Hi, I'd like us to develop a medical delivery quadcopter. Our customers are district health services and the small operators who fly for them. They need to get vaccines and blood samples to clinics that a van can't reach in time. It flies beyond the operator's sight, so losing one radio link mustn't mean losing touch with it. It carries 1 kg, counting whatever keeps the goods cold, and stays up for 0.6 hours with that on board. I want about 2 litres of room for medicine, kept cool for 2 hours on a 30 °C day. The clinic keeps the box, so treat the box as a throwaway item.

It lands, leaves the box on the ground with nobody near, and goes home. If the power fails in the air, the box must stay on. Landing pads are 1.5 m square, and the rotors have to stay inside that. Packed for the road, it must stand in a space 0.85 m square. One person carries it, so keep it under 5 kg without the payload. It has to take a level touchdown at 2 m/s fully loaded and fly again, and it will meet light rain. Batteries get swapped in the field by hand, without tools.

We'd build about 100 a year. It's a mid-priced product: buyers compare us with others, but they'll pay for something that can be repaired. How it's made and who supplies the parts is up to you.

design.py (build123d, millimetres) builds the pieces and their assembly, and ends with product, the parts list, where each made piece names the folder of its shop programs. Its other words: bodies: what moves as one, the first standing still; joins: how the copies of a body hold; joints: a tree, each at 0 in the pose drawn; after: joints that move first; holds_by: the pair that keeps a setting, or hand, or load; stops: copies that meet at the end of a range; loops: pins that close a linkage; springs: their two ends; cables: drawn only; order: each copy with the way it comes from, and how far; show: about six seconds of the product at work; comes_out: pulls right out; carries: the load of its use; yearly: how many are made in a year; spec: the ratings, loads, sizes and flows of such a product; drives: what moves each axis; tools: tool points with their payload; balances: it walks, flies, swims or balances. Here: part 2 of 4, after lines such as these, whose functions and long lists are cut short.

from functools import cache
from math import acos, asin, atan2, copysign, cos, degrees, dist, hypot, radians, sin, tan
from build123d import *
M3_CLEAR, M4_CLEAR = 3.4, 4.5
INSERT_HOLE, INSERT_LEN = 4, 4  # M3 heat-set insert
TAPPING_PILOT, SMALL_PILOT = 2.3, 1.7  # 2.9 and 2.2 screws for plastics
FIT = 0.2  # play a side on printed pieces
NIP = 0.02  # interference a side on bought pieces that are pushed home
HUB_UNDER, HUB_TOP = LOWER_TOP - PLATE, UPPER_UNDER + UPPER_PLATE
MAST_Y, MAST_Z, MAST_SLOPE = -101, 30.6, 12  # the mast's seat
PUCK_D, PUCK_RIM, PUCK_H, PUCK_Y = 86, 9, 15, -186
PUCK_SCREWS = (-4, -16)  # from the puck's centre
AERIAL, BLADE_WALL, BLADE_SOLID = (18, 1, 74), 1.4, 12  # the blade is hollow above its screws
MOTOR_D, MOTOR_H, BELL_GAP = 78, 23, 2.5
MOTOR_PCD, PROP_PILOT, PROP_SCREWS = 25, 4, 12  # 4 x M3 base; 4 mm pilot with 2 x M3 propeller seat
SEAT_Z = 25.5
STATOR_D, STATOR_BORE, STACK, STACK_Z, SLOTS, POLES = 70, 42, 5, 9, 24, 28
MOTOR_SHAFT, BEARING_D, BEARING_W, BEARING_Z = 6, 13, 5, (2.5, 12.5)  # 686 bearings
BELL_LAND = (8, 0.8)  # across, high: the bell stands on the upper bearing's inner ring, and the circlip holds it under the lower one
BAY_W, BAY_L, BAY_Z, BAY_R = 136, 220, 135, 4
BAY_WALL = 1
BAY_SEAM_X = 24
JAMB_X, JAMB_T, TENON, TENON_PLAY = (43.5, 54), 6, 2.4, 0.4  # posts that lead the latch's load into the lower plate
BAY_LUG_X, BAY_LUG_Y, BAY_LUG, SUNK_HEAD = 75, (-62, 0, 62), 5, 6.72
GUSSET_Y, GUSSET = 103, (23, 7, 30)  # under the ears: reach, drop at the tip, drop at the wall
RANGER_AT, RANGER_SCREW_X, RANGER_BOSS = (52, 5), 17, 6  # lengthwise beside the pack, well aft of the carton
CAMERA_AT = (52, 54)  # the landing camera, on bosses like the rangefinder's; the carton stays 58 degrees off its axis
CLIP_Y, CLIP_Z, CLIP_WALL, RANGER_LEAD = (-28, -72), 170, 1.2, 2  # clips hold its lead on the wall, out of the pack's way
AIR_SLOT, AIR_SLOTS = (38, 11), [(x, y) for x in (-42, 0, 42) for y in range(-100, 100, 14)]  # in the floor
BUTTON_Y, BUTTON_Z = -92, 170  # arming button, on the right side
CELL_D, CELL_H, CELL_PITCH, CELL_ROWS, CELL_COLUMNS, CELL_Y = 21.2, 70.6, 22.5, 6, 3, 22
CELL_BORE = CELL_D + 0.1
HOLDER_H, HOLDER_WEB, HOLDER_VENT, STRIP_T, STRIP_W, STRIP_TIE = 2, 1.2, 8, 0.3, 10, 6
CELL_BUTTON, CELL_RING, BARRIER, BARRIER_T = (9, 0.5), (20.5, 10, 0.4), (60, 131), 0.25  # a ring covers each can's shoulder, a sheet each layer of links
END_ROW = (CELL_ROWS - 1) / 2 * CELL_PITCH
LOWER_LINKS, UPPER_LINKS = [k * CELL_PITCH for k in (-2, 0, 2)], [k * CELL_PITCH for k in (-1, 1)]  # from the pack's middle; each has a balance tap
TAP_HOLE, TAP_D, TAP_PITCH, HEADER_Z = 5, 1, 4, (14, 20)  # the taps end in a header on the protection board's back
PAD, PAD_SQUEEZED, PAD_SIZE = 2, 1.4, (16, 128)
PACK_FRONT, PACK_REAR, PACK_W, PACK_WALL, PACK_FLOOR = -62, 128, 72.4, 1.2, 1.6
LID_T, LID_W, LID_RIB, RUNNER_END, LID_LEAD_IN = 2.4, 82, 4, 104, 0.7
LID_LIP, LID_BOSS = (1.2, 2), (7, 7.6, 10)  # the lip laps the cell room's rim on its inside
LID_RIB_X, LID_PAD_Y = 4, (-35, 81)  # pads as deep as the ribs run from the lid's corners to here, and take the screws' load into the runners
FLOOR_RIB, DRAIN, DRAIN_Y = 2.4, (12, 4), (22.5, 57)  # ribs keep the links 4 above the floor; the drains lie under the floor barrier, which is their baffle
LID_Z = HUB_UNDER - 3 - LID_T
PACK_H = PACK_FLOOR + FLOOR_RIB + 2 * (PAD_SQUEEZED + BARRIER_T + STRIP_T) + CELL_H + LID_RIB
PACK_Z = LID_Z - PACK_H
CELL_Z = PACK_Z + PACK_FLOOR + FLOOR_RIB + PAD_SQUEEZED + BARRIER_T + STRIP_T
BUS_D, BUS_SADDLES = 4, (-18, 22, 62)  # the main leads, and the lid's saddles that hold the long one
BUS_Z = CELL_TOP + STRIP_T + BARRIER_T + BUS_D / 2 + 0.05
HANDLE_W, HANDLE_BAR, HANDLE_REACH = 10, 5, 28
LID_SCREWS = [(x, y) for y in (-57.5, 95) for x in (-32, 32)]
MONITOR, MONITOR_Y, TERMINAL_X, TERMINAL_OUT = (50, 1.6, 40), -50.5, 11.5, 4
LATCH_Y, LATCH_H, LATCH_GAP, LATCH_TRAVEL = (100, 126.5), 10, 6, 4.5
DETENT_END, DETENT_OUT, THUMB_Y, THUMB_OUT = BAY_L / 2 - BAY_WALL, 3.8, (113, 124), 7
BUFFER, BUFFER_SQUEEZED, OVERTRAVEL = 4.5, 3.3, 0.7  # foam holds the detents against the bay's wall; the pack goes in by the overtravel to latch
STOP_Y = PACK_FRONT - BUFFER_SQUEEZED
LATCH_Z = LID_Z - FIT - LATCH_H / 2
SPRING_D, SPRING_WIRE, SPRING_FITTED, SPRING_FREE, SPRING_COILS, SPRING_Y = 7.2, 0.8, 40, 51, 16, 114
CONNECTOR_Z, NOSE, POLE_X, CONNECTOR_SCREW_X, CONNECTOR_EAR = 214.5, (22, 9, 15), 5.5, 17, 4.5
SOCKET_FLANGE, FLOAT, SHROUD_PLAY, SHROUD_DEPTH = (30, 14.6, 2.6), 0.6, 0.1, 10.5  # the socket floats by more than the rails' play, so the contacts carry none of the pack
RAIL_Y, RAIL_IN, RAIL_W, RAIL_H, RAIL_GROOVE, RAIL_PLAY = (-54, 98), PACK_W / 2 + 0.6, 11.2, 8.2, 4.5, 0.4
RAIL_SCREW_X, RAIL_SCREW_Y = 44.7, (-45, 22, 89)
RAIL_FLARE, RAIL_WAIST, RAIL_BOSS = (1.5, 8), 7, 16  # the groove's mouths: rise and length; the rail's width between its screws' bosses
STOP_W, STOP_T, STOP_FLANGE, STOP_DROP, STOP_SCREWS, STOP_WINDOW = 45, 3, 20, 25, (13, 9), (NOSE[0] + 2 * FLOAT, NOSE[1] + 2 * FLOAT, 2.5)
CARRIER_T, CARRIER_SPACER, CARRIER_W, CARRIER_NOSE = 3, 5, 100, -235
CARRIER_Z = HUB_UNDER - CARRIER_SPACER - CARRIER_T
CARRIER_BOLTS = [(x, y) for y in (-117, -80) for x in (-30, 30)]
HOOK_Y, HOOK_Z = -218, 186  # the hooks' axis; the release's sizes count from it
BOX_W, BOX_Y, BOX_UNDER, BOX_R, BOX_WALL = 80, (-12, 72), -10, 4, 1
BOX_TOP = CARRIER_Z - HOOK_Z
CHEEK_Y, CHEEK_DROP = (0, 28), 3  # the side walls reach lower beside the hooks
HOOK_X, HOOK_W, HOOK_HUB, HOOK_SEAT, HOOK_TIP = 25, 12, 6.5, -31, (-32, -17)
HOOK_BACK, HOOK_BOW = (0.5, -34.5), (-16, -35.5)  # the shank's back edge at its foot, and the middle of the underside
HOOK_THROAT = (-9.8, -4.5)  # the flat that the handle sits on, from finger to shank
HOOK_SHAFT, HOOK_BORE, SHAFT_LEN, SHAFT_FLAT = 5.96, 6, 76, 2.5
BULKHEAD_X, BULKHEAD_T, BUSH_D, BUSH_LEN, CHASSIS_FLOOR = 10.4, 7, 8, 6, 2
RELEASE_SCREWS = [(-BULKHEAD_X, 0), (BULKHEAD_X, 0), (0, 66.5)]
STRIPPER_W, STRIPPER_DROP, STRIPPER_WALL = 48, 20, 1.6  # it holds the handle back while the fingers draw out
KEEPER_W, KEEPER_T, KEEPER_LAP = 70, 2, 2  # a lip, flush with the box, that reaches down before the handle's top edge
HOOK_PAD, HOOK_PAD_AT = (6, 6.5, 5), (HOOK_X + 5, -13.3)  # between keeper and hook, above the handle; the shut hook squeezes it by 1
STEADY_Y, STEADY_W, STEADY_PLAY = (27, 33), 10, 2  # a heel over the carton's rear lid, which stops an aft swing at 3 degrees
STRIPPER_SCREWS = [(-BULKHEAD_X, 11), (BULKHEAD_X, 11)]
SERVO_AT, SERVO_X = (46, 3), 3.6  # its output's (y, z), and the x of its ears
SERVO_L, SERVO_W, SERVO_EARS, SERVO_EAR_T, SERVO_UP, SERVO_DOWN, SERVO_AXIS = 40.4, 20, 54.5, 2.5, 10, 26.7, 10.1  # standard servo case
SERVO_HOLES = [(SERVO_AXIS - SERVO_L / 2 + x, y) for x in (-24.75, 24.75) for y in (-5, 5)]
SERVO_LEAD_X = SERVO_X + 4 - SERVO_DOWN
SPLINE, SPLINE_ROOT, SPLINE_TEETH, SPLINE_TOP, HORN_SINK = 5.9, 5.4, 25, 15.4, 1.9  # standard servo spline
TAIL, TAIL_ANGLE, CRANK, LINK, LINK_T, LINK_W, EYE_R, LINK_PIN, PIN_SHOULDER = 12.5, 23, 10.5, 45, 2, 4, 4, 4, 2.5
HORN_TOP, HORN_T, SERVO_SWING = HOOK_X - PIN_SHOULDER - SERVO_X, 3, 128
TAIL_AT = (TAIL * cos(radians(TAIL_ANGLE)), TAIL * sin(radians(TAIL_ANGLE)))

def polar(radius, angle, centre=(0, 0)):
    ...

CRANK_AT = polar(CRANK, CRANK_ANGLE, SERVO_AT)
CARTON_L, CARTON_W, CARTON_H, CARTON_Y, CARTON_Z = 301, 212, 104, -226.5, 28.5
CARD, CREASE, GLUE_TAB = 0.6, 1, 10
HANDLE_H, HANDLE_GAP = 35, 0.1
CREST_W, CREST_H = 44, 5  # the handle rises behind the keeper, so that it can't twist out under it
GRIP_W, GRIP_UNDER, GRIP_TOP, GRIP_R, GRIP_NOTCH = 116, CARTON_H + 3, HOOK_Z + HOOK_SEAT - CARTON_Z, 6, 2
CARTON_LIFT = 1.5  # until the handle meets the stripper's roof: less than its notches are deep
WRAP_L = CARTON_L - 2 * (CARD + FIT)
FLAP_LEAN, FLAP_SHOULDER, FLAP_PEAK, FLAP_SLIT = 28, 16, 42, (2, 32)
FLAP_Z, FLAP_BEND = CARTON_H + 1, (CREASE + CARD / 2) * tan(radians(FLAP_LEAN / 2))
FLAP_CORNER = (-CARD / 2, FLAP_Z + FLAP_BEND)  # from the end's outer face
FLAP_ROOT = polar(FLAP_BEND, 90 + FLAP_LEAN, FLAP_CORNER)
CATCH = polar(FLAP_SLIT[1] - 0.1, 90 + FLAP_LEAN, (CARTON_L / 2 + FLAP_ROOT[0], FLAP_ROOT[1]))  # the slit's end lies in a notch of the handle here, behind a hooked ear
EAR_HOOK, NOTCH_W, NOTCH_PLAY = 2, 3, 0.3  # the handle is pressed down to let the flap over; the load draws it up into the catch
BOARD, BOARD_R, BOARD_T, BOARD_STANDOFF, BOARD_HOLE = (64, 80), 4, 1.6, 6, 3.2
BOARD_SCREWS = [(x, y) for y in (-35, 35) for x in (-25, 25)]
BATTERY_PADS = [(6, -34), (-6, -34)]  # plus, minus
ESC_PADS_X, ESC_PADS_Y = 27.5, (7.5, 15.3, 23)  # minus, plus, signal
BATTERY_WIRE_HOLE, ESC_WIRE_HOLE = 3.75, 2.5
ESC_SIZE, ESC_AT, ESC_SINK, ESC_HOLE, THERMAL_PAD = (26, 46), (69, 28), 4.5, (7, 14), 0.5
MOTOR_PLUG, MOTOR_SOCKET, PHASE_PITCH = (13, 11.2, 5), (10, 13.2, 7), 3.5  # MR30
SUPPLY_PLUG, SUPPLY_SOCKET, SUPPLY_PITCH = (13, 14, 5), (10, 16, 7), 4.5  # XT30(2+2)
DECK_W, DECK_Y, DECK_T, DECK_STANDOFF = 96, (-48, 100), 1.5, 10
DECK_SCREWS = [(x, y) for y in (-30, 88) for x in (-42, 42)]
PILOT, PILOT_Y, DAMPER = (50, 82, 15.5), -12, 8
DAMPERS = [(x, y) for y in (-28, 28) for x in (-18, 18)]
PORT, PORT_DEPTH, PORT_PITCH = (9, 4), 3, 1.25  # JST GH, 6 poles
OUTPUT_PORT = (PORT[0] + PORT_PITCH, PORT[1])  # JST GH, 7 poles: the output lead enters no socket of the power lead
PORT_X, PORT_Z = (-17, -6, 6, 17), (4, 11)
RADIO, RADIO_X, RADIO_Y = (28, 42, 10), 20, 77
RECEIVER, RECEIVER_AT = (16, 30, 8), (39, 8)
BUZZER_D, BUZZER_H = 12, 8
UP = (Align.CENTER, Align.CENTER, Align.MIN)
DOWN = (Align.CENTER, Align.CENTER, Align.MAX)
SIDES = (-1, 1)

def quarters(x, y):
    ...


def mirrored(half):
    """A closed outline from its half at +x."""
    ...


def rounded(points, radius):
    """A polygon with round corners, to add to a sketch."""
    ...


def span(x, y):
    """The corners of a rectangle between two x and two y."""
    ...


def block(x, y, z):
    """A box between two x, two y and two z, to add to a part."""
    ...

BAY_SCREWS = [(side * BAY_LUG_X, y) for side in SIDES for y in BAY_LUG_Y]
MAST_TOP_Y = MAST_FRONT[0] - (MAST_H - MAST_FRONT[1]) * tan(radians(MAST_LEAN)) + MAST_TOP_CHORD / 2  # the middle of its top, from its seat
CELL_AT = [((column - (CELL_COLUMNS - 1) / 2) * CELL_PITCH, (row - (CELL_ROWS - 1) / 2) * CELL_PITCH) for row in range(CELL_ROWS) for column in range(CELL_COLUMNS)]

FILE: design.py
# ======== Battery bay, rails and stop

def make_bay():
    """z = 0 is its underside."""
    high, inner = HUB_UNDER - BAY_Z, BAY_W / 2 - BAY_WALL
    with BuildPart() as bay:
        with BuildSketch():
            RectangleRounded(BAY_W, BAY_L, BAY_R)
        extrude(amount=high)
        chamfer(bay.edges().group_by(Axis.Z)[0], 0.6)
        with BuildSketch(Plane.XY.offset(BAY_WALL)):
            RectangleRounded(2 * inner, BAY_L - 2 * BAY_WALL, BAY_R - BAY_WALL)
        extrude(amount=high, mode=Mode.SUBTRACT)
        for side in SIDES:  # two seams down the front, each on a rib
            add(block((side * BAY_SEAM_X - 2, side * BAY_SEAM_X + 2), (-BAY_L / 2 + 1, -BAY_L / 2 + 2.4), (1, high)))
            add(block((side * BAY_SEAM_X - 0.8, side * BAY_SEAM_X + 0.8), (-BAY_L / 2, -BAY_L / 2 + 1), (0, high)), mode=Mode.SUBTRACT)
            add(block((side * RAIL_IN, side * (JAMB_X[0] + 2)), (BAY_L / 2 - 1, BAY_L / 2 + 1.6), (0, high)))  # stiffens the pack's doorway
            with BuildSketch(Plane.YZ.offset(side * sum(JAMB_X) / 2)):  # a post beside it, whose tenon enters the lower plate
                add(rounded([(BAY_L / 2 - y, z) for y, z in ((0, 1), (0, high + TENON - 0.8), (0.8, high + TENON), (JAMB_T, high + TENON), (JAMB_T, high - 24), (2, 1))], 0))
            extrude(amount=(JAMB_X[1] - JAMB_X[0]) / 2, both=True)
        for x, y in BAY_SCREWS:
            side, reach = x / abs(x), BAY_LUG_X + 5
            with BuildSketch(Plane.XZ.offset(-y)):
                add(rounded([(side * inner, high), (side * reach, high), (side * reach, high - BAY_LUG + 1), (side * inner, high - BAY_LUG + 1 - reach + inner)], 0))
            extrude(amount=5, both=True)
        for x, y in quarters(BAY_W / 2, GUSSET_Y):
            with BuildSketch(Plane.XZ.offset(-y)):
                add(rounded([(x, high), (x + copysign(GUSSET[0], x), high), (x + copysign(GUSSET[0], x), high - GUSSET[1]), (x, high - GUSSET[2])], 0))
            extrude(amount=0.8, both=True)
        with Locations(*[Plane((x, y, high - BAY_LUG - 0.14), z_dir=(0, 0, -1)) for x, y in BAY_SCREWS]):
            CounterSinkHole(M3_CLEAR / 2, SUNK_HEAD / 2 + 0.14, 2 * BAY_LUG, 90)
            Cylinder(SUNK_HEAD / 2 + 0.14, 20, align=UP, mode=Mode.SUBTRACT)
        add(block((-RAIL_IN, RAIL_IN), (100, 120), (PACK_Z - BAY_Z - 0.8, high)), mode=Mode.SUBTRACT)  # the pack's doorway
        add(block((-LID_W / 2 - 0.6, LID_W / 2 + 0.6), (100, 120), (LID_Z - BAY_Z - 0.8, high)), mode=Mode.SUBTRACT)
        add(block((-39, 39), (-120, -100), (CARRIER_Z - BAY_Z - 0.5, high)), mode=Mode.SUBTRACT)  # for the cargo carrier
        for y in CLIP_Y:
            seat, jaw = CLIP_Z - BAY_Z - RANGER_LEAD / 2, inner - RANGER_LEAD
            with BuildSketch(Plane.XZ.offset(-y)):
                add(rounded([(inner, seat), (jaw, seat), (jaw, seat + 5), (jaw - CLIP_WALL, seat + 5), (jaw - CLIP_WALL, seat - CLIP_WALL), (inner, seat - 2 * CLIP_WALL - RANGER_LEAD)], 0))
            extrude(amount=3, both=True)
        with Locations(*[(x, y + side * RANGER_SCREW_X, BAY_WALL) for x, y in (RANGER_AT, CAMERA_AT) for side in SIDES]):
            Cylinder(3, RANGER_BOSS, align=UP)
            with Locations((0, 0, RANGER_BOSS)):
                Hole(SMALL_PILOT / 2, RANGER_BOSS - 0.5)
        with BuildSketch():  # windows for rangefinder and camera, and air slots
            with Locations(RANGER_AT, CAMERA_AT):
                SlotOverall(24, 12, rotation=90)
            with Locations(*[at for at in AIR_SLOTS if min(dist(at, RANGER_AT), dist(at, CAMERA_AT)) > RANGER_SCREW_X + AIR_SLOT[1]]):
                SlotOverall(*AIR_SLOT)
        extrude(amount=BAY_WALL, mode=Mode.SUBTRACT)
        with Locations(Plane((-BAY_W / 2, BUTTON_Y, BUTTON_Z - BAY_Z), z_dir=(-1, 0, 0))):
            Hole(7.2 / 2, 3)
        add(block((SERVO_LEAD_X - 2.8, SERVO_LEAD_X + 2.8), (-120, -100), (CARRIER_Z - BAY_Z - 4, high)), mode=Mode.SUBTRACT)  # the bay drops clear of the servo's lead
    return bay.part


def groove_half():
    """A rail's groove from its middle to one flared mouth: along the rail, and from its top."""
    (rise, run), end, floor = RAIL_FLARE, (RAIL_Y[1] - RAIL_Y[0]) / 2, LID_Z - HUB_UNDER
    roof = floor + LID_T + RAIL_PLAY
    return [(end - run, floor), (end, floor - rise), (end, roof + rise), (end - run, roof)]


def make_rail():
    """The same either way round. x = 0 is its inner face, z = 0 its top"""
    length, pitch = RAIL_Y[1] - RAIL_Y[0], RAIL_SCREW_Y[1] - RAIL_SCREW_Y[0]
    with BuildPart() as rail:
        add(block((0, RAIL_W), (-length / 2, length / 2), (-RAIL_H, 0)))
        chamfer(rail.edges().filter_by(Axis.Z).group_by(Axis.X)[0], 1.5)  # lead-in
        with BuildSketch():
            with Locations(*[(RAIL_WAIST + 10, side * pitch / 2) for side in SIDES]):
                RectangleRounded(20, pitch - RAIL_BOSS, 5)
        extrude(amount=-RAIL_H, mode=Mode.SUBTRACT)
        with BuildSketch(Plane.YZ):
            add(rounded(mirrored(groove_half()), 0))
        extrude(amount=RAIL_GROOVE, mode=Mode.SUBTRACT)
        with GridLocations(0, pitch, 1, 3):
            with Locations((RAIL_SCREW_X - RAIL_IN, 0)):
                Hole(3.2 / 2)
    return rail.part


def make_pack_stop():
    """A stock angle that takes the pack's push and carries the plug. It is fitted turned over: y = 0 faces the pack, z = 0 the lower plate"""
    with BuildPart() as stop:
        with BuildSketch(Plane.YZ):
            Polygon((0, 0), (STOP_FLANGE, 0), (STOP_FLANGE, STOP_T), (STOP_T, STOP_T), (STOP_T, STOP_DROP), (0, STOP_DROP), align=None)
        extrude(amount=STOP_W / 2, both=True)
        with BuildSketch(Plane.XZ):
            with Locations((0, HUB_UNDER - CONNECTOR_Z)):
                RectangleRounded(*STOP_WINDOW)
        extrude(amount=-STOP_T, mode=Mode.SUBTRACT)
        with Locations(*[Plane((side * CONNECTOR_SCREW_X, 0, HUB_UNDER - CONNECTOR_Z), z_dir=(0, -1, 0)) for side in SIDES]):
            CounterSinkHole(M3_CLEAR / 2, SUNK_HEAD / 2 + 0.1, STOP_T, 90)
        with Locations(*[(side * STOP_SCREWS[0], STOP_SCREWS[1], STOP_T) for side in SIDES]):
            Hole(M3_CLEAR / 2, STOP_T)
    return stop.part


def make_pack_buffer():
    """Foam round the stop's window; it pushes the pack back on its latches with about 20 N. The origin is the window's middle"""
    with BuildPart() as buffer:
        with BuildSketch():
            add(rounded(span((1 - STOP_W / 2, STOP_W / 2 - 1), (HUB_UNDER - STOP_DROP + 1 - CONNECTOR_Z, LID_Z - 2 * FIT - CONNECTOR_Z)), 2))
            RectangleRounded(*STOP_WINDOW, mode=Mode.SUBTRACT)
        extrude(amount=BUFFER)
    return buffer.part


# ======== Battery pack

def corbel(wall, reach, low, high=PACK_H):
    """The section of a block that stands out from a wall of the tub, from high down to low, and runs out under that at 45 degrees."""
    return rounded([(wall, high), (wall + reach, high), (wall + reach, low), (wall, low - abs(reach))], 0)


def make_pack_tub():
    """The cells' room has no opening but the socket's and the drains. z = 0 is its underside."""
    half, inner, front = PACK_W / 2, PACK_W / 2 - PACK_WALL, PACK_FRONT + PACK_WALL
    shelf, socket, seat = LATCH_Z - LATCH_H / 2 - PACK_Z, CONNECTOR_Z - PACK_Z, PACK_H - LID_RIB
    nose, flange, grip = NOSE[0] / 2 + FLOAT, SOCKET_FLANGE[0] / 2 + FLOAT, PACK_REAR + HANDLE_REACH - HANDLE_BAR
    with BuildPart() as tub:
        with BuildSketch():
            add(rounded(span((-half, half), (PACK_FRONT, PACK_REAR)), 1.5))
        extrude(amount=PACK_H)
        add(block((-inner, inner), (front, PACK_REAR - PACK_WALL), (PACK_FLOOR, PACK_H)), mode=Mode.SUBTRACT)
        add(block((-inner, inner), (LATCH_Y[0] - 0.3 - PACK_WALL, LATCH_Y[0] - 0.3), (0, PACK_H)))  # bulkhead, which guides the latch
        with BuildSketch(Plane.YZ):  # the buttons' stop
            add(corbel(LATCH_Y[0] - 1, 5, shelf))
        extrude(amount=LATCH_GAP - LATCH_TRAVEL, both=True)
        for side in SIDES:
            add(block((side * (LATCH_GAP + 0.5), side * (LATCH_GAP + 0.5 + PACK_WALL)), (LATCH_Y[0] - 1, PACK_REAR - 1), (0, shelf)))  # a button slides on it, and it backs the handle
            for y0, y1 in ((LATCH_Y[0], DETENT_END), THUMB_Y):
                add(block((side * inner, side * half), (y0 - 0.3, y1 + 0.3), (shelf, PACK_H)), mode=Mode.SUBTRACT)
            with BuildSketch(Plane.YZ.offset(side * nose)):  # holds the socket's flange
                add(corbel(front, 4, socket - SOCKET_FLANGE[1] / 2 - FLOAT - PACK_WALL))
            extrude(amount=side * (flange + 1.4 - nose))
            add(block((side * (MONITOR[0] / 2 - 1.5), side * half), (MONITOR_Y - 2.2, MONITOR_Y + 2.2), (0, 20)))  # card guide
        add(block((-flange, flange), (front, front + SOCKET_FLANGE[2] + FIT), (socket - SOCKET_FLANGE[1] / 2 - FLOAT, PACK_H)), mode=Mode.SUBTRACT)
        add(block((-nose, nose), (PACK_FRONT, front), (socket - NOSE[1] / 2 - FLOAT, PACK_H)), mode=Mode.SUBTRACT)
        with BuildSketch(Plane.YZ):  # an upright handle, which takes the pack's weight as it leaves the rails
            add(rounded(span((PACK_REAR - 1, grip + HANDLE_BAR), (0, shelf)), 0))
            chamfer(vertices().group_by(Axis.X)[-1], HANDLE_BAR)
            add(rounded([(PACK_REAR, HANDLE_BAR), (grip - 3, HANDLE_BAR), (grip, HANDLE_BAR + 3), (grip, shelf - HANDLE_BAR - 7), (grip - 7, shelf - HANDLE_BAR), (PACK_REAR + 7, shelf - HANDLE_BAR), (PACK_REAR, shelf - HANDLE_BAR - 7)], 0), mode=Mode.SUBTRACT)
        extrude(amount=HANDLE_W / 2, both=True)
        chamfer([e for e in tub.edges().filter_by(Axis.Z) if e.center().Y > grip - 1], 1.2)
        add(block((-MONITOR[0] / 2 - FIT, MONITOR[0] / 2 + FIT), (MONITOR_Y - 1, MONITOR_Y + 1), (CELL_Z - PACK_Z, 20)), mode=Mode.SUBTRACT)
        with Locations(*[(side * CELL_PITCH + x, CELL_Y, PACK_FLOOR) for side in SIDES for x in (-5, 0, 5)]):  # ribs under the cells' pads
            Box(PACK_WALL, PAD_SIZE[1], FLOOR_RIB, align=UP)
        with BuildSketch():  # both rooms drain
            for side in SIDES:
                with Locations(*[(0, CELL_Y + side * y) for y in DRAIN_Y]):
                    SlotOverall(*DRAIN)
                add(rounded(span((side * (LATCH_GAP + 4), side * (inner - 2)), (LATCH_Y[0] + 2, LATCH_Y[1] - 2)), 3))
        extrude(amount=PACK_FLOOR, mode=Mode.SUBTRACT)
        for x, y in LID_SCREWS:  # the lid's pads sit on these bosses
            with BuildSketch(Plane.XZ.offset(-y)):
                add(corbel(x + copysign(LID_BOSS[0] / 2, x), -copysign(LID_BOSS[0], x), seat - LID_BOSS[2], seat))
            extrude(amount=LID_BOSS[1] / 2, both=True)
        with Locations(*[(x, y, seat) for x, y in LID_SCREWS]):
            Hole(TAPPING_PILOT / 2, 9)
    return tub.part


def make_pack_lid():
    """Its edges are the runners, and its nose meets the stop. z = 0 is its underside."""
    nose, edge, rim = STOP_Y + OVERTRAVEL, PACK_W / 2 - PACK_WALL - FIT, (PACK_FRONT + PACK_WALL + FIT, LATCH_Y[0] - 0.3 - PACK_WALL - FIT)
    inner, tongue = edge - LID_LIP[0], NOSE[0] / 2 + FLOAT - FIT
    half = [(LID_W / 2 - 2, nose), (LID_W / 2, nose + 6), (LID_W / 2, RUNNER_END), (PACK_W / 2, RUNNER_END + 5), (PACK_W / 2, PACK_REAR)]
    with BuildPart() as lid:
        with BuildSketch():
            add(rounded(mirrored(half), 1.5))
        extrude(amount=LID_T)
        with BuildSketch(Plane.YZ):  # lead-in, above and below
            add(rounded([(nose, LID_LEAD_IN), (nose + LID_LEAD_IN, 0), (PACK_REAR, 0), (PACK_REAR, LID_T), (nose + LID_LEAD_IN, LID_T), (nose, LID_T - LID_LEAD_IN)], 0))
        extrude(amount=LID_W, both=True, mode=Mode.INTERSECT)
        with BuildSketch():  # lightening
            add(rounded(span((-inner, inner), (MONITOR_Y, LATCH_Y[0] - 10)), 3))
        extrude(amount=LID_T / 2, mode=Mode.SUBTRACT)
        with Locations(*[(side * CELL_PITCH + x, CELL_Y, LID_T / 2) for side in SIDES for x in (-LID_RIB_X, LID_RIB_X)]):  # ribs press the cells down
            Box(1.6, PAD_SIZE[1], LID_RIB + LID_T / 2, align=DOWN)
        with BuildSketch():  # the lip, which stops at the socket's flange
            add(rounded(span((-edge, edge), rim), 0))
            add(rounded(span((-inner, inner), (rim[0] + LID_LIP[0], rim[1] - LID_LIP[0])), 0), mode=Mode.SUBTRACT)
            with Locations((0, rim[0])):
                Rectangle(SOCKET_FLANGE[0] + 4.4, 4 * LID_LIP[0], mode=Mode.SUBTRACT)
        extrude(amount=-LID_LIP[1])
        for side in SIDES:  # a pad under each screw, from the outer rib to the lip
            for ends in zip(rim, LID_PAD_Y):
                add(block((side * (CELL_PITCH + LID_RIB_X), side * edge), ends, (-LID_RIB, LID_T / 2)))
        add(block((-tongue, tongue), (PACK_FRONT, PACK_FRONT + PACK_WALL - FIT), (CONNECTOR_Z + NOSE[1] / 2 + FLOAT - LID_Z, 0)))  # shuts the wall's slot over the socket
        for y in BUS_SADDLES:
            with BuildSketch(Plane.XZ.offset(-y)):
                add(rounded(span((TERMINAL_X - BUS_D / 2 - 1.5, TERMINAL_X + BUS_D / 2 + 1.5), (-LID_RIB, LID_T / 2)), 0))
                with Locations((TERMINAL_X, BUS_Z - LID_Z - BUS_D / 2)):
                    SlotCenterToCenter(BUS_D, BUS_D + FIT, rotation=90, mode=Mode.SUBTRACT)
            extrude(amount=2, both=True)
        with Locations(*LID_SCREWS):
            Hole(3.2 / 2)
    return lid.part


def make_cell_holder():
    with BuildPart() as holder:
        with BuildSketch():
            RectangleRounded(CELL_COLUMNS * CELL_PITCH + 2 * HOLDER_WEB - 0.6, CELL_ROWS * CELL_PITCH + 2 * HOLDER_WEB - 0.6, CELL_PITCH / 2)
            with Locations(*CELL_AT):
                Circle(CELL_BORE / 2, mode=Mode.SUBTRACT)
            with GridLocations(CELL_PITCH, CELL_PITCH, CELL_COLUMNS - 1, CELL_ROWS - 1):
                Circle(HOLDER_VENT / 2, mode=Mode.SUBTRACT)  # air between the cells
        extrude(amount=HOLDER_H)
    return holder.part


def make_series_link():
    """Joins two rows of cells by three strips, which two ties keep at one voltage."""
    with BuildPart() as link:
        with BuildSketch():
            RectangleRounded(2 * CELL_PITCH + STRIP_W, CELL_PITCH + STRIP_W, 2)
            with GridLocations(CELL_PITCH, 0, 2, 1):
                RectangleRounded(CELL_PITCH - STRIP_W, CELL_PITCH + STRIP_W - 2 * STRIP_TIE, 2, mode=Mode.SUBTRACT)
        extrude(amount=STRIP_T)
    return link.part


def make_end_link():
    with BuildPart() as link:
        with BuildSketch():
            RectangleRounded(2 * CELL_PITCH + STRIP_W, STRIP_W + 4, 2)
        extrude(amount=STRIP_T)
    return link.part


def make_barrier_sheet():
    """Flame-retardant film over the upper links; the main leads and two balance taps are soldered through its holes."""
    with BuildPart() as sheet:
        with BuildSketch():
            RectangleRounded(*BARRIER, 6)
            with Locations(*[(side * TERMINAL_X, side * END_ROW) for side in SIDES]):
                Circle(4.5, mode=Mode.SUBTRACT)
            with Locations(*[(0, y) for y in UPPER_LINKS]):
                Circle(TAP_HOLE / 2, mode=Mode.SUBTRACT)
        extrude(amount=BARRIER_T)
    return sheet.part


def make_floor_barrier():
    """The same film under the lower links, with a hole at the middle of each for its balance tap. The soldered joints are sealed with silicone."""
    with BuildPart() as sheet:
        with BuildSketch():
            RectangleRounded(*BARRIER, 6)
            with Locations(*[(0, y) for y in LOWER_LINKS]):
                Circle(TAP_HOLE / 2, mode=Mode.SUBTRACT)
        extrude(amount=BARRIER_T)
    return sheet.part


def make_cell_pad():
    with BuildPart() as pad:
        with BuildSketch():
            RectangleRounded(*PAD_SIZE, 2)
        extrude(amount=PAD)
    return pad.part


def make_latch_button():
    """Thumb pad and detent in one; turned over, it serves the other side."""
    inner, half = PACK_W / 2 - PACK_WALL, PACK_W / 2
    with BuildPart() as button:
        with BuildSketch():
            add(rounded(span((LATCH_GAP, inner), LATCH_Y), 0))
            add(rounded([(inner, LATCH_Y[0]), (half, LATCH_Y[0]), (half + DETENT_OUT, DETENT_END - 1.5), (half + DETENT_OUT, DETENT_END), (inner, DETENT_END)], 0))
            add(rounded(span((inner - 3, half + THUMB_OUT), THUMB_Y), 2))
            add(rounded(span((23, 32), (LATCH_Y[0] + 3, LATCH_Y[1] - 3)), 2), mode=Mode.SUBTRACT)
            add(rounded(span((LATCH_GAP + 3, 21), (LATCH_Y[0] + 3, SPRING_Y - 6)), 2), mode=Mode.SUBTRACT)
        extrude(amount=LATCH_H / 2, both=True)
        with Locations(Plane((0, SPRING_Y, 0), z_dir=(1, 0, 0))):
            Cylinder(SPRING_D / 2 + 0.3, SPRING_FITTED, mode=Mode.SUBTRACT)
    return button.part


def make_latch_spring():
    with BuildPart() as spring:
        Cylinder(SPRING_D / 2, SPRING_FITTED, align=UP)
        Hole(SPRING_D / 2 - SPRING_WIRE)
    return spring.part


# ======== Cargo release

def make_carrier():
    """The lattice plate that reaches out from under the nose."""
    half = [(CARRIER_W / 2, CARRIER_NOSE), (CARRIER_W / 2, -144), (68, -138), (68, -128), (46, -124), (37.5, -110), (37.5, -72), (22.5, -72), (22.5, -114)]
    windows = [
        [(7, -209), (38, -209), (38, -181), (22, -181)],
        [(7, -171), (24, -171), (24, -160), (18, -146), (7, -146)],
        [(18, -228), (42, -228), (42, -216), (18, -216)],
        [(30, -174), (42, -174), (42, -160), (30, -160)],
        [(24, -146), (42, -146), (42, -130), (24, -130)],
    ]
    with BuildPart() as carrier:
        with BuildSketch():
            add(rounded(mirrored(half), 4))
            with Locations(*[(side * (CARRIER_W / 2 - 1), -202) for side in SIDES]):  # eyes for a safety lanyard
                Circle(5)
                Circle(1.5, mode=Mode.SUBTRACT)
            for window in windows:
                for side in SIDES:
                    add(rounded([(side * x, y) for x, y in window], 2.5), mode=Mode.SUBTRACT)
            add(rounded([(0, -207), (15, -178), (-15, -178)], 2.5), mode=Mode.SUBTRACT)
            add(rounded(span((-16, 16), (-139, -122)), 2.5), mode=Mode.SUBTRACT)
            with Locations(*CARRIER_BOLTS):
                Circle(M4_CLEAR / 2, mode=Mode.SUBTRACT)
            with Locations(*[(x, HOOK_Y + y) for x, y in RELEASE_SCREWS]):
                Circle(M3_CLEAR / 2, mode=Mode.SUBTRACT)
        extrude(amount=CARRIER_T)
    return carrier.part


def box_plan(inset):
    return rounded(span((inset - BOX_W / 2, BOX_W / 2 - inset), (BOX_Y[0] + inset, BOX_Y[1] - inset)), BOX_R - inset)


def make_release_box():
    with BuildPart() as box:
        with BuildSketch(Plane.XY.offset(BOX_UNDER)):
            add(box_plan(0))
        extrude(amount=BOX_TOP - BOX_UNDER)
        with BuildSketch(Plane.XY.offset(BOX_UNDER)):
            add(box_plan(BOX_WALL))
        extrude(amount=BOX_TOP - BOX_UNDER - BOX_WALL, mode=Mode.SUBTRACT)
        for side in SIDES:
            add(block((side * (BOX_W / 2 - BOX_WALL), side * BOX_W / 2), CHEEK_Y, (BOX_UNDER - CHEEK_DROP, BOX_UNDER)))
        with Locations(*RELEASE_SCREWS):
            Hole(M3_CLEAR / 2)
        add(block((SERVO_LEAD_X - 2.5, SERVO_LEAD_X + 2.5), (BOX_Y[1] - 3, BOX_Y[1]), (BOX_UNDER, SERVO_AT[1] + 2.5)), mode=Mode.SUBTRACT)  # the servo's lead
    return box.part


def make_release_chassis():
    """Floor, bearing posts and servo posts; the posts hang the load straight on the carrier"""
    floor, top = BOX_UNDER + CHASSIS_FLOOR, BOX_TOP - BOX_WALL
    with BuildPart() as chassis:
        with BuildSketch(Plane.XY.offset(BOX_UNDER)):
            add(box_plan(BOX_WALL + FIT))
            for side in SIDES:  # the hooks swing here
                add(rounded(span((side * (HOOK_X - 0.8), side * BOX_W), (2 * BOX_Y[0], 42)), 0), mode=Mode.SUBTRACT)
            with Locations(*STRIPPER_SCREWS):
                Circle(3.2 / 2, mode=Mode.SUBTRACT)
        extrude(amount=CHASSIS_FLOOR)
        for x, _ in RELEASE_SCREWS[:2]:
            with BuildSketch(Plane.YZ.offset(x)):
                add(rounded(mirrored([(7, floor), (7, 5), (4.5, 12), (4.5, top)]), 0))
            extrude(amount=BULKHEAD_T / 2, both=True)
        with Locations(*[(x, y, floor) for x, y in RELEASE_SCREWS[2:]]):
            Cylinder(4, top - floor, align=UP)
        with Locations(*[(x, y, top) for x, y in RELEASE_SCREWS]):
            Hole(INSERT_HOLE / 2, INSERT_LEN + 3.5)
        with Locations(Plane.YZ):
            Cylinder(BUSH_D / 2, BOX_W, mode=Mode.SUBTRACT)
        middle = SERVO_AT[0] + SERVO_AXIS - SERVO_L / 2
        for side in SIDES:
            add(block((SERVO_X - 9, SERVO_X), (middle + side * (SERVO_L / 2 + 0.3), middle + side * (SERVO_EARS / 2 + 0.8)), (floor, SERVO_AT[1] + SERVO_W / 2)))
        with Locations(*[Plane((SERVO_X, SERVO_AT[0] + y, SERVO_AT[1] + z), z_dir=(1, 0, 0)) for y, z in SERVO_HOLES]):
            Hole(TAPPING_PILOT / 2, 9)
        add(block((SERVO_X + HORN_TOP - HORN_T - 1, SERVO_X + HORN_TOP - 0.2), (CRANK_AT[0] - 4, CRANK_AT[0] + 1), (floor, CRANK_AT[1] - EYE_R)))  # the crank's stop
    return chassis.part

def make_stripper():
    """A channel over the handle's top edge: keeper in front, roof above, and a fence behind, in line with the hooks' shanks.
    The shut hooks close it from below, so the handle leaves only when they open. z = 0 is the chassis' underside."""
    face, front, lid = HOOK_THROAT[1], BOX_Y[0], CARTON_Z + CARTON_H - HOOK_Z - BOX_UNDER
    lip, sole = lid + HANDLE_H - KEEPER_LAP, lid + STEADY_PLAY
    with BuildPart() as stripper:
        add(block((-STRIPPER_W / 2, STRIPPER_W / 2), (face, face + STRIPPER_WALL), (-STRIPPER_DROP, 0)))
        chamfer(stripper.edges().filter_by(Axis.X).group_by(Axis.Z)[0].sort_by(Axis.Y)[0], 0.6)
        add(block((-STRIPPER_W / 2, STRIPPER_W / 2), (front, face), (lid + HANDLE_H + CREST_H + CARTON_LIFT, 0)))
        with BuildSketch(Plane.YZ):  # the keeper, with a lead-in
            add(rounded([(front, 0), (front, lip), (front + KEEPER_T - 1, lip), (front + KEEPER_T, lip + 1), (front + KEEPER_T, 0)], 0))
        extrude(amount=KEEPER_W / 2, both=True)
        with BuildSketch(Plane.YZ):  # the steady, a web and a flange
            add(rounded([(face, 0), (STEADY_Y[1], 0), (STEADY_Y[1], sole), (STEADY_Y[0], sole), (STEADY_Y[0] / 2, -8), (face, -8)], 0))
        extrude(amount=STRIPPER_WALL / 2, both=True)
        add(block((-STEADY_W / 2, STEADY_W / 2), (STEADY_Y[1] - STRIPPER_WALL, STEADY_Y[1]), (sole, 0)))
        for x, y in STRIPPER_SCREWS:  # a rib back to each screw's boss
            with BuildSketch(Plane.YZ.offset(x)):
                add(rounded([(face + STRIPPER_WALL, 0), (y, 0), (y, -9), (face + STRIPPER_WALL, -STRIPPER_DROP)], 0))
            extrude(amount=STRIPPER_WALL / 2, both=True)
        with Locations(*STRIPPER_SCREWS):
            Cylinder(3.25, 9.6, align=DOWN)
            Hole(TAPPING_PILOT / 2, 8.4)
    return stripper.part


def make_hook():
    """Flat in XY about its shaft, with the finger toward -x. The finger's top is an arc about the shaft, so it draws out without lifting the load, and ends 27 degrees past plumb."""
    (tip_x, tip_y), (toe, heel) = HOOK_TIP, [(x, HOOK_SEAT) for x in HOOK_THROAT]
    sweep = hypot(*toe)
    crest = polar(sweep, 180 - degrees(asin(tip_y / sweep)))
    with BuildPart() as hook:
        with BuildSketch() as profile:
            with BuildLine():
                Polyline((tip_x, -25), HOOK_TIP, crest)
                ThreePointArc(crest, polar(sweep, 230), toe)
                Polyline(toe, heel, (heel[0], 0), (HOOK_BACK[0], 0), HOOK_BACK)
                ThreePointArc(HOOK_BACK, HOOK_BOW, (tip_x, -25))
            make_face()
            Circle(HOOK_HUB)
            with Locations(polar(TAIL / 2, TAIL_ANGLE)):  # the tail that the link pulls
                SlotCenterToCenter(TAIL, 2 * EYE_R, rotation=TAIL_ANGLE)
            inside = [toe, heel, (heel[0], -4.7), (HOOK_BACK[0], -HOOK_HUB), polar(HOOK_HUB, TAIL_ANGLE + 38), polar(HOOK_HUB, TAIL_ANGLE - 38), HOOK_BACK]
            fillet([profile.vertices().sort_by_distance(p)[0] for p in inside], 2.5)
            fillet([profile.vertices().sort_by_distance(p)[0] for p in (HOOK_TIP, crest, (tip_x, -25))], 1)
            Circle(HOOK_BORE / 2, mode=Mode.SUBTRACT)
            with Locations(TAIL_AT):
                Circle(3 / 2, mode=Mode.SUBTRACT)  # M3
        extrude(amount=HOOK_W)
        chamfer(hook.edges().filter_by(GeomType.CIRCLE).filter_by(lambda edge: abs(edge.radius - HOOK_BORE / 2) < 0.01), 0.3)
        with Locations(Plane((0, 0, HOOK_W / 2), z_dir=(-1, 0, 0))):
            Cylinder(3 / 2, 2 * HOOK_HUB, align=UP, mode=Mode.SUBTRACT)  # M3 set screw
    return hook.part


def make_hook_pad():
    """Pushes a shut hook toward opening, as the load does, so that the crank stays on its stop in a fall. y = 0 lies on the keeper"""
    with BuildPart() as pad:
        Box(*HOOK_PAD, align=(Align.CENTER, Align.MIN, Align.CENTER))
    return pad.part


def make_hook_shaft():
    """Along z, with a flat at each end for a hook's set screw"""
    with BuildPart() as shaft:
        Cylinder(HOOK_SHAFT / 2, SHAFT_LEN)
        chamfer(shaft.edges().filter_by(GeomType.CIRCLE), 0.5)
        for side in SIDES:
            add(block((-HOOK_SHAFT, -SHAFT_FLAT), (-HOOK_SHAFT, HOOK_SHAFT), (side * (HOOK_X + 2), side * (HOOK_X + HOOK_W - 2))), mode=Mode.SUBTRACT)
    return shaft.part


def make_link():
    with BuildPart() as link:
        with BuildSketch() as outline:
            Rectangle(LINK, LINK_W, align=(Align.MIN, Align.CENTER))
            with Locations((0, 0), (LINK, 0)):
                Circle(EYE_R)
            fillet([v for v in outline.vertices() if abs(v.Y) > LINK_W / 4], 3)
            with Locations((0, 0), (LINK, 0)):
                Circle(LINK_PIN / 2, mode=Mode.SUBTRACT)
        extrude(amount=LINK_T)
    return link.part


# ======== Carton

def grip_outline():
    """The handle from the front, its hand hole cut out; heights count from the carton's underside."""
    top, outer = CARTON_H + HANDLE_H, polar(CARD / 2 + NOTCH_PLAY, FLAP_LEAN, CATCH)
    ear, inner = polar(EAR_HOOK, 90 + FLAP_LEAN, outer), polar(-NOTCH_W, FLAP_LEAN, outer)
    with BuildSketch() as grip:
        add(rounded(mirrored([(WRAP_L / 2, -10), (WRAP_L / 2, ear[1]), ear, outer, inner, (inner[0] - (top - inner[1]) * tan(radians(FLAP_LEAN)), top)]), 0))
        fillet([v for v in grip.vertices() if v.Y > top - 1 or abs(v.X) > WRAP_L / 2 - 1], 4)
        add(rounded(span((-CREST_W / 2, CREST_W / 2), (top - CREST_H, top + CREST_H)), 2))
        add(rounded(span((-GRIP_W / 2, GRIP_W / 2), (GRIP_UNDER, GRIP_TOP - GRIP_NOTCH)), GRIP_R), mode=Mode.SUBTRACT)
        with Locations(*[(side * (HOOK_X + HOOK_W / 2), GRIP_TOP - GRIP_NOTCH) for side in SIDES]):  # a notch keeps each hook in place
            RectangleRounded(HOOK_W + 2, 2 * GRIP_NOTCH, 0.8, mode=Mode.SUBTRACT)
    return grip.sketch


def folded(corners):
    """The section of card whose middle runs through these corners, creased at each."""
    with BuildSketch() as section:
        with BuildLine():
            FilletPolyline(*corners, radius=CREASE + CARD / 2)
        trace(line_width=CARD)
    return section.sketch


def make_carton_wrap():
    """Bottom, front and back, the two lids and the two plies of the handle, in one strip."""
    y, ply, lid = (CARTON_W - CARD) / 2, (HANDLE_GAP + CARD) / 2, CARTON_H - CARD / 2
    with BuildPart() as wrap:
        with BuildSketch(Plane.YZ):
            add(folded(mirrored([(ply, CARTON_H + HANDLE_H + CREST_H), (ply, lid), (y, lid), (y, CARD / 2)])))
        extrude(amount=WRAP_L / 2, both=True)
        with BuildSketch(Plane.XZ):
            add(grip_outline())
        extrude(amount=CARTON_W, both=True, mode=Mode.INTERSECT)
    return wrap.part


END_HALF = CARTON_W / 2 - 2 * CARD - CREASE  # the end's flat face, between its creases
END_LOW = 2 * CARD + CREASE


def flap_outline():
    """The gable flap in its own plane, from the end of its crease."""
    with BuildSketch() as flap:
        Polygon(*mirrored([(END_HALF, 0), (END_HALF, 6), (END_HALF - 16, FLAP_SHOULDER), (40, FLAP_SHOULDER), (15, FLAP_PEAK)]), align=None)
        fillet([v for v in flap.vertices() if v.Y > FLAP_SHOULDER + 1], 20)
        fillet([v for v in flap.vertices() if 1 < v.Y < FLAP_SHOULDER + 1], 10)
    return flap.sketch


def make_carton_end():
    """An end wall with three glue tabs and the gable flap that locks the handle. x = 0 is its outer face."""
    middle, corner, root = -CARD / 2, FLAP_CORNER, FLAP_ROOT
    slope = Plane((root[0], 0, root[1]), x_dir=(0, 1, 0), z_dir=(cos(radians(FLAP_LEAN)), 0, sin(radians(FLAP_LEAN))))
    with BuildPart() as end:
        with BuildSketch(Plane.XZ):
            add(folded([(-GLUE_TAB, 1.5 * CARD), (middle, 1.5 * CARD), corner, polar(2, 90 + FLAP_LEAN, root)]))
        extrude(amount=END_HALF - 2, both=True)
        with BuildSketch(Plane.XZ):
            add(folded([(middle, END_LOW + 2), corner, polar(2, 90 + FLAP_LEAN, root)]))
        extrude(amount=END_HALF, both=True)
        with BuildSketch(Plane.XY.offset(END_LOW + 2)):
            add(folded([(-GLUE_TAB, CARTON_W / 2 - 1.5 * CARD), (middle, CARTON_W / 2 - 1.5 * CARD), (middle, 1.5 * CARD - CARTON_W / 2), (-GLUE_TAB, 1.5 * CARD - CARTON_W / 2)]))
        extrude(amount=CARTON_H - 2 * END_LOW - 4)
        with BuildSketch(slope):
            add(flap_outline())
        extrude(amount=CARD / 2, both=True)
        with BuildSketch(slope):
            with Locations((0, FLAP_SLIT[1] / 2)):
                Rectangle(FLAP_SLIT[0], FLAP_SLIT[1])
        extrude(amount=CARD, both=True, mode=Mode.SUBTRACT)
        add(block((-2, 1), (-FLAP_SLIT[0] / 2, FLAP_SLIT[0] / 2), (FLAP_Z - 3, FLAP_Z + 1.5)), mode=Mode.SUBTRACT)
    return end.part


# ======== Electrics that the maker makes

def make_power_board():
    with BuildPart() as board:
        with BuildSketch():
            RectangleRounded(*BOARD, BOARD_R)
            with Locations(*BOARD_SCREWS):
                Circle(BOARD_HOLE / 2, mode=Mode.SUBTRACT)
            with Locations(*BATTERY_PADS):
                Circle(BATTERY_WIRE_HOLE / 2, mode=Mode.SUBTRACT)
            with Locations(*[at for y in ESC_PADS_Y[:2] for at in quarters(ESC_PADS_X, y)]):
                Circle(ESC_WIRE_HOLE / 2, mode=Mode.SUBTRACT)
        extrude(amount=BOARD_T)
    return board.part


def make_deck():
    with BuildPart() as deck:
        with BuildSketch():
            add(rounded(mirrored([(24, DECK_Y[0]), (DECK_W / 2, DECK_Y[0] + 14), (DECK_W / 2, DECK_Y[1] - 7), (DECK_W / 2 - 14, DECK_Y[1])]), 6))
            add(rounded(span((-24, 24), (PILOT_Y - 21, PILOT_Y + 21)), 5), mode=Mode.SUBTRACT)
            add(rounded(span((-38, 38), (26, 54)), 5), mode=Mode.SUBTRACT)
            for side in SIDES:
                add(rounded(span((side * (RADIO_X - 11), side * (RADIO_X + 11)), (RADIO_Y - 15, RADIO_Y + 15)), 5), mode=Mode.SUBTRACT)
                add(rounded(span((side * 30, side * 42), (-23, -9)), 5), mode=Mode.SUBTRACT)
            with Locations(*DECK_SCREWS, *[(x, PILOT_Y + y) for x, y in DAMPERS]):
                Circle(3.2 / 2, mode=Mode.SUBTRACT)
        extrude(amount=DECK_T)
    return deck.part


def make_thermal_pad():
    with BuildPart() as pad:
        with BuildSketch():
            RectangleRounded(*ESC_SIZE, 2)
            with Locations(*[(side * ESC_HOLE[0], side * ESC_HOLE[1]) for side in SIDES]):
                Circle(M3_CLEAR / 2, mode=Mode.SUBTRACT)
        extrude(amount=THERMAL_PAD)
    return pad.part


# ======== Bought: the motor, inside

def make_motor_base():
    """Mounting face, bearing tube and the spokes that carry the stator."""
    with BuildPart() as base:
        Cylinder(16.5, 2.5, align=UP)
        Cylinder(BEARING_D / 2 + 2, BEARING_Z[1] + BEARING_W, align=UP)
        with PolarLocations(MOTOR_PCD / 2, 4):
            Cylinder(3.2, STACK_Z + 2, align=UP)
        with BuildSketch(Plane.XY.offset(STACK_Z - 1)):
            Circle(STATOR_BORE / 2)
            Circle(STATOR_BORE / 2 - 1.5, mode=Mode.SUBTRACT)
            with PolarLocations(14, 4, 45):
                Rectangle(12, 3)
        extrude(amount=STACK + 1)
        Hole(BEARING_D / 2 - 1)
        Hole(BEARING_D / 2, BEARING_Z[0] + BEARING_W)
        with Locations((0, 0, BEARING_Z[1] + BEARING_W)):
            Hole(BEARING_D / 2, BEARING_W)
        with PolarLocations(MOTOR_PCD / 2, 4):
            Hole(3 / 2, STACK_Z + 1)
    return base.part


def make_motor_stator():
    with BuildPart() as stator:
        with BuildSketch(Plane.XY.offset(STACK_Z)):
            with PolarLocations(28.5, SLOTS):
                Rectangle(12, 2.6)
            with PolarLocations(STATOR_D / 2 - 0.7, SLOTS):
                Rectangle(1.1, 7)
            Circle(STATOR_BORE / 2 + 2.5)
            Circle(STATOR_BORE / 2, mode=Mode.SUBTRACT)
        extrude(amount=STACK)
    return stator.part


def make_motor_winding():
    """A coil on each tooth, joined underneath by the phase rings."""
    with BuildPart() as coil:
        with BuildSketch(Plane.YZ.offset(25)):
            with Locations((0, STACK_Z + STACK / 2)):
                RectangleRounded(6, STACK + 4.4, 2)
                Rectangle(2.6, STACK, mode=Mode.SUBTRACT)
        extrude(amount=8.4)
    with BuildPart() as winding:
        with PolarLocations(0, SLOTS):
            add(coil.part)
        with BuildSketch(Plane.XY.offset(STACK_Z - 3)):
            Circle(28)
            Circle(26, mode=Mode.SUBTRACT)
        extrude(amount=1.2)
    return winding.part


def make_motor_magnets():
    bore = STATOR_D / 2 + 0.3
    with BuildPart() as magnets:
        with BuildSketch(Plane.XY.offset(STACK_Z - 0.5)):
            Circle(MOTOR_D / 2 - 1.7)
            Circle(bore, mode=Mode.SUBTRACT)
            with PolarLocations(bore, POLES):
                Rectangle(3.2, 1.4, mode=Mode.SUBTRACT)
        extrude(amount=STACK + 1)
    return magnets.part


def make_motor_bell():
    rim, land, seat = MOTOR_D / 2, BELL_LAND[0] / 2, BEARING_Z[1] + BEARING_W
    hub = seat + BELL_LAND[1]
    with BuildPart() as bell:
        with BuildSketch(Plane.XZ):
            Polygon((MOTOR_SHAFT / 2, seat), (land, seat), (land, hub), (9.5, hub), (9.5, MOTOR_H - 1.4), (rim - 1.7, MOTOR_H - 1.4), (rim - 1.7, BELL_GAP), (rim - 0.6, BELL_GAP), (rim, BELL_GAP + 0.6),
                    (rim, MOTOR_H - 0.8), (rim - 0.8, MOTOR_H), (9.5, MOTOR_H), (9.5, SEAT_Z), (MOTOR_SHAFT / 2, SEAT_Z), align=None)
        revolve(axis=Axis.Z)
        with GridLocations(PROP_SCREWS, 0, 2, 1):
            Hole(3 / 2)
    return bell.part


def make_motor_shaft():
    r = MOTOR_SHAFT / 2
    with BuildPart() as shaft:
        with BuildSketch(Plane.XZ):
            Polygon((0, 0.5), (r, 0.5), (r, BEARING_Z[0] - 0.75), (2.5, BEARING_Z[0] - 0.75), (2.5, BEARING_Z[0]), (r, BEARING_Z[0]), (r, SEAT_Z), (PROP_PILOT / 2 - 0.02, SEAT_Z),
                    (PROP_PILOT / 2 - 0.02, SEAT_Z + 4.5), (PROP_PILOT / 2 - 0.5, SEAT_Z + 5), (0, SEAT_Z + 5), align=None)
        revolve(axis=Axis.Z)
    return shaft.part


def ring(outside, bore, length):
    with BuildPart() as tube:
        Cylinder(outside / 2, length, align=UP)
        Hole(bore / 2)
    return tube.part


def make_motor_circlip():
    with BuildPart() as clip:
        add(ring(8.2, 5, 0.7))
        add(block((0, 5), (-1.5, 1.5), (0, 1)), mode=Mode.SUBTRACT)
    return clip.part


# ======== Bought: electrics

def port_cut(place, size=PORT):
    """The hollow of a keyed signal socket, whose mouth is the place's XY plane."""
    return place * block((-size[0] / 2, size[0] / 2), (-size[1] / 2, size[1] / 2), (-PORT_DEPTH, 0))


def facing(origin, way):
    return Plane(origin, x_dir=(1, 0, 0), z_dir=(0, way, 0)).location


PILOT_PORTS = {name: facing((PORT_X[column], way * PILOT[1] / 2, PORT_Z[row]), way) for name, way, column, row in (
    ("button", -1, 0, 0), ("power", -1, 1, 0), ("outputs", -1, 2, 0), ("ranger", -1, 3, 0), ("pack", -1, 1, 1), ("gnss", -1, 2, 1),
    ("buzzer", 1, 0, 0), ("modem", 1, 1, 0), ("radio", 1, 2, 0), ("receiver", 1, 3, 0))}
RADIO_PORT = facing((0, -RADIO[1] / 2, RADIO[2] / 2), -1)
RECEIVER_PORT = facing((0, RECEIVER[1] / 2, RECEIVER[2] / 2), 1)
MOTOR_PLUG_Z = ESC_SINK + BOARD_T + 0.5 + MOTOR_SOCKET[2] / 2
SUPPLY_PLUG_Z = MOTOR_PLUG_Z + MOTOR_PLUG[2] + 1


def make_autopilot():
    with BuildPart() as case:
        with BuildSketch():
            RectangleRounded(*PILOT[:2], 2.5)
        extrude(amount=PILOT[2])
        chamfer(case.edges().group_by(Axis.Z)[-1], 1)
        for name, place in PILOT_PORTS.items():
            add(port_cut(place, OUTPUT_PORT if name == "outputs" else PORT), mode=Mode.SUBTRACT)
        with Locations(*DAMPERS):
            Hole(3 / 2, 6)
    return case.part


def make_radio():
    """Telemetry radio or cellular modem: signal socket ahead, coaxial socket behind."""
    with BuildPart() as case:
        with BuildSketch():
            RectangleRounded(*RADIO[:2], 2)
        extrude(amount=RADIO[2])
        with Locations(*[(x, 0, RADIO[2]) for x in (-8, -4, 0, 4, 8)]):
            Box(2, RADIO[1] - 12, 1.5, align=DOWN, mode=Mode.SUBTRACT)
        add(port_cut(RADIO_PORT), mode=Mode.SUBTRACT)
        with Locations(facing((0, RADIO[1] / 2, RADIO[2] / 2), 1)):
            Cylinder(2, 3, align=UP)
    return case.part


def make_receiver():
    with BuildPart() as case:
        with BuildSketch():
            RectangleRounded(*RECEIVER[:2], 2)
        extrude(amount=RECEIVER[2])
        add(port_cut(RECEIVER_PORT), mode=Mode.SUBTRACT)
    return case.part


def make_buzzer():
    with BuildPart() as buzzer:
        Cylinder(BUZZER_D / 2, BUZZER_H, align=UP)
        with Locations((0, 0, BUZZER_H)):
            Hole(1, 2)
    return buzzer.part


def make_signal_plug(size=PORT):
    with BuildPart() as plug:
        with Locations((0, 0, -PORT_DEPTH)):
            Box(size[0] + 2 * NIP, size[1] + 2 * NIP, PORT_DEPTH + 3, align=UP)
        add(block((-2, 2), (size[1] / 2, size[1] / 2 + 0.8), (0.5, 3)))  # latch
    return plug.part


def make_output_plug():
    return make_signal_plug(OUTPUT_PORT)


def make_damper():
    with BuildPart() as damper:
        with BuildSketch(Plane.XZ):
            Polygon((1.5, 0), (4, 0), (4, 2), (3.2, DAMPER / 2), (4, DAMPER - 2), (4, DAMPER), (1.5, DAMPER), (1.5, DAMPER + 4.5), (0, DAMPER + 4.5), (0, 4.5), (1.5, 4.5), align=None)
        revolve(axis=Axis.Z)
    return damper.part


def make_speed_controller():
    """Heat sink, board, six transistors, two capacitors, and the keyed sockets of motor and supply, which open toward -x."""
    top = ESC_SINK + BOARD_T
    with BuildPart() as esc:
        with BuildSketch():
            RectangleRounded(*ESC_SIZE, 2)
        extrude(amount=top)
        with Locations((0, 0, top)):
            with GridLocations(7, 7, 2, 3):
                Box(5, 6, 1, align=UP)
            with Locations(*[Pos(0, side * 17, 3.8) * Rot(0, 90, 0) for side in SIDES]):
                Cylinder(4, 14)
        with Locations(*[(side * ESC_HOLE[0], side * ESC_HOLE[1]) for side in SIDES]):
            Hole(3 / 2, ESC_SINK + 0.8)
        for z, socket, mouth in ((MOTOR_PLUG_Z, MOTOR_SOCKET, MOTOR_PLUG), (SUPPLY_PLUG_Z, SUPPLY_SOCKET, SUPPLY_PLUG)):
            with Locations((0, 0, z)):
                Box(*socket)
                Box(*mouth, align=(Align.MAX, Align.CENTER, Align.CENTER), mode=Mode.SUBTRACT)
    return esc.part


def power_plug(length, wide, high):
    with BuildPart() as plug:
        Box(length, wide + 2 * NIP, high + 2 * NIP, align=(Align.MAX, Align.CENTER, Align.CENTER))
        chamfer(plug.edges().group_by(Axis.X)[-1], 0.5)
    return plug.part


def make_rangefinder():
    with BuildPart() as ranger:
        Box(26, 18, 10, align=UP)
        with BuildSketch():
            SlotCenterToCenter(2 * RANGER_SCREW_X, 7)
            with GridLocations(2 * RANGER_SCREW_X, 0, 2, 1):
                Circle(2.4 / 2, mode=Mode.SUBTRACT)
        extrude(amount=2)
        with GridLocations(12, 0, 2, 1):
            Cylinder(5, RANGER_BOSS + 0.5, align=DOWN)
    return ranger.part


def make_landing_camera():
    with BuildPart() as camera:
        Box(26, 26, 10, align=UP)
        with BuildSketch():
            SlotCenterToCenter(2 * RANGER_SCREW_X, 7)
            with GridLocations(2 * RANGER_SCREW_X, 0, 2, 1):
                Circle(2.4 / 2, mode=Mode.SUBTRACT)
        extrude(amount=2)
        Cylinder(5, RANGER_BOSS + 0.5, align=DOWN)  # lens
    return camera.part


def make_arming_button():
    with BuildPart() as button:
        add(block((-3, 3), (-0.3, 0.3), (-15, -10)))
        for d, z0, z1 in ((9.5, -10, 0), (7, 0, 5), (4, 5, 9)):
            with Locations((0, 0, z0)):
                Cylinder(d / 2, z1 - z0, align=UP)
    return button.part


def make_button_nut():
    with BuildPart() as nut:
        with BuildSketch():
            RegularPolygon(5, 6, major_radius=False)
            Circle(7 / 2, mode=Mode.SUBTRACT)
        extrude(amount=1.8)
    return nut.part


def make_puck_base():
    with BuildPart() as base:
        Cylinder(PUCK_D / 2, 3, align=UP)
        chamfer(base.edges().sort_by(Axis.Z)[0], 1)
        with Locations((0, 0, 1.5)):
            Cylinder(PUCK_D / 2 - 1.5, 2, align=UP, mode=Mode.SUBTRACT)
        with Locations(*[(0, y) for y in PUCK_SCREWS]):
            Cylinder(3.5, 5.5, align=UP)
            Hole(3 / 2)
        with Locations((0, MAST_Y + MAST_TOP_Y - PUCK_Y)):
            Hole(3.5)
    return base.part


def make_puck_dome():
    r = PUCK_D / 2
    with BuildPart() as dome:
        with BuildSketch(Plane.XZ):
            with BuildLine():
                Polyline((r - 1.5, PUCK_RIM - 1), (r - 1.5, 3), (r, 3), (r, PUCK_RIM - 1), (r - 1, PUCK_RIM))
                TangentArc((0, PUCK_H), (r - 1, PUCK_RIM), tangent=(1, 0))
                Line((0, PUCK_H), (0, PUCK_H - 1.5))
                TangentArc((0, PUCK_H - 1.5), (r - 1.5, PUCK_RIM - 1), tangent=(1, 0))
            make_face()
        revolve(axis=Axis.Z)
    return dome.part


def make_gnss_module():
    with BuildPart() as module:
        with Locations((0, 0, 5.5)):
            Cylinder(34, 1.2, align=UP)
            Box(25, 25, 5.2, align=UP)  # ceramic patch
    return module.part


def make_aerial():
    with BuildPart() as board:
        Box(AERIAL[0] + 2 * FIT - 0.1, *AERIAL[1:], align=UP)
    return board.part


def make_cell():
    with BuildPart() as cell:
        Cylinder(CELL_D / 2, CELL_H - CELL_BUTTON[1], align=UP)
        Cylinder(CELL_BUTTON[0] / 2, CELL_H, align=UP)
    return cell.part


def make_protection_board():
    """Plus passes its fuse, minus its transistors. These block charging only, so it can't switch the aircraft off."""
    top = MONITOR[2]
    with BuildPart() as board:
        Box(*MONITOR, align=UP)
        add(block((-21, -2), (-3.2, 0), (8, top - 8)))  # charge cut-off transistors
        add(block((0.5, 10.5), (-7.5, 0), (top - 20.5, top - 8)))  # fuse, 100 A
        add(block((6, 16), (-2.5, 0), (6, 16)))
        add(block((-2 * TAP_PITCH, 2 * TAP_PITCH), (0, 3.2), HEADER_Z))  # balance taps and thermistor
        for x in (-TERMINAL_X, -POLE_X, 0, POLE_X, TERMINAL_X):  # cells' minus, outlet's minus, CAN, outlet's plus, cells' plus
            add(block((x - 2.3, x + 2.3), (-TERMINAL_OUT - 2, 0), (top - 5, top)))
    return board.part


def make_pack_socket():
    """Its nose points along +z from the flange."""
    with BuildPart() as socket:
        Box(*SOCKET_FLANGE, align=DOWN)
        with BuildSketch():
            RectangleRounded(*NOSE[:2], 2)
        extrude(amount=NOSE[2] + PACK_WALL)
        chamfer(socket.edges().group_by(Axis.Z)[-1], 1)  # lead-in
        with GridLocations(2 * POLE_X, 0, 2, 1):
            Cylinder(2.5, 8, align=DOWN)  # solder cups
            with Locations((0, 0, NOSE[2] + PACK_WALL)):
                CounterSinkHole(2.3, 2.8, SHROUD_DEPTH, 90)
    return socket.part


def make_pack_plug():
    """Its shroud opens toward -z; each ear has a brass M3 insert."""
    with BuildPart() as plug:
        with BuildSketch():
            RectangleRounded(42, 13, 3)
            with GridLocations(2 * CONNECTOR_SCREW_X, 0, 2, 1):
                Circle(3 / 2, mode=Mode.SUBTRACT)
        extrude(amount=CONNECTOR_EAR)
        with BuildSketch():
            RectangleRounded(NOSE[0] + 3.6, NOSE[1] + 3.6, 3)
        extrude(amount=14)
        with BuildSketch():
            RectangleRounded(NOSE[0] + 2 * SHROUD_PLAY, NOSE[1] + 2 * SHROUD_PLAY, 2)
        extrude(amount=SHROUD_DEPTH, mode=Mode.SUBTRACT)
        chamfer([e for e in plug.edges().group_by(Axis.Z)[0] if abs(e.center().X) < NOSE[0] / 2 + 1 and abs(e.center().Y) < NOSE[1] / 2 + 1], FLOAT)  # lead-in
        with Locations(*[(side * POLE_X, 0, SHROUD_DEPTH) for side in SIDES]):  # the pins end inside the shroud, which guides the nose first
            Cylinder(2.25, SHROUD_DEPTH - 2, align=DOWN)
    return plug.part


def make_servo_case():
    middle = SERVO_AXIS - SERVO_L / 2
    with BuildPart() as case:
        with BuildSketch(Plane.XY.offset(-SERVO_DOWN)):
            with Locations((middle, 0)):
                RectangleRounded(SERVO_L, SERVO_W, 1)
        extrude(amount=SERVO_UP + SERVO_DOWN)
        with BuildSketch():
            with Locations((middle, 0)):
                RectangleRounded(SERVO_EARS, SERVO_W, 1.6)
            with Locations(*SERVO_HOLES):
                Circle(4.4 / 2, mode=Mode.SUBTRACT)
        extrude(amount=SERVO_EAR_T)
        with Locations((0, 0, SERVO_UP)):
            Cylinder(6.5, 1.6, align=UP)
            with Locations((-8, 0)):
                Cylinder(5, 1.6, align=UP)
            with Locations((0, 0, 1.6)):
                Hole(3.15, 2)
    return case.part


def serration(play=0.0):
    return rounded([polar(((SPLINE, SPLINE_ROOT)[k % 2] + play) / 2, 180 * k / SPLINE_TEETH) for k in range(2 * SPLINE_TEETH)], 0)


def make_servo_output():
    with BuildPart() as output:
        with Locations((0, 0, SERVO_UP - 0.4)):
            Cylinder(SPLINE / 2, 2, align=UP)
        with BuildSketch(Plane.XY.offset(SERVO_UP + 1.6)):
            add(serration())
        extrude(amount=SPLINE_TOP - SERVO_UP - 1.6)
        with Locations((0, 0, SPLINE_TOP)):
            Hole(3 / 2, 5)
    return output.part
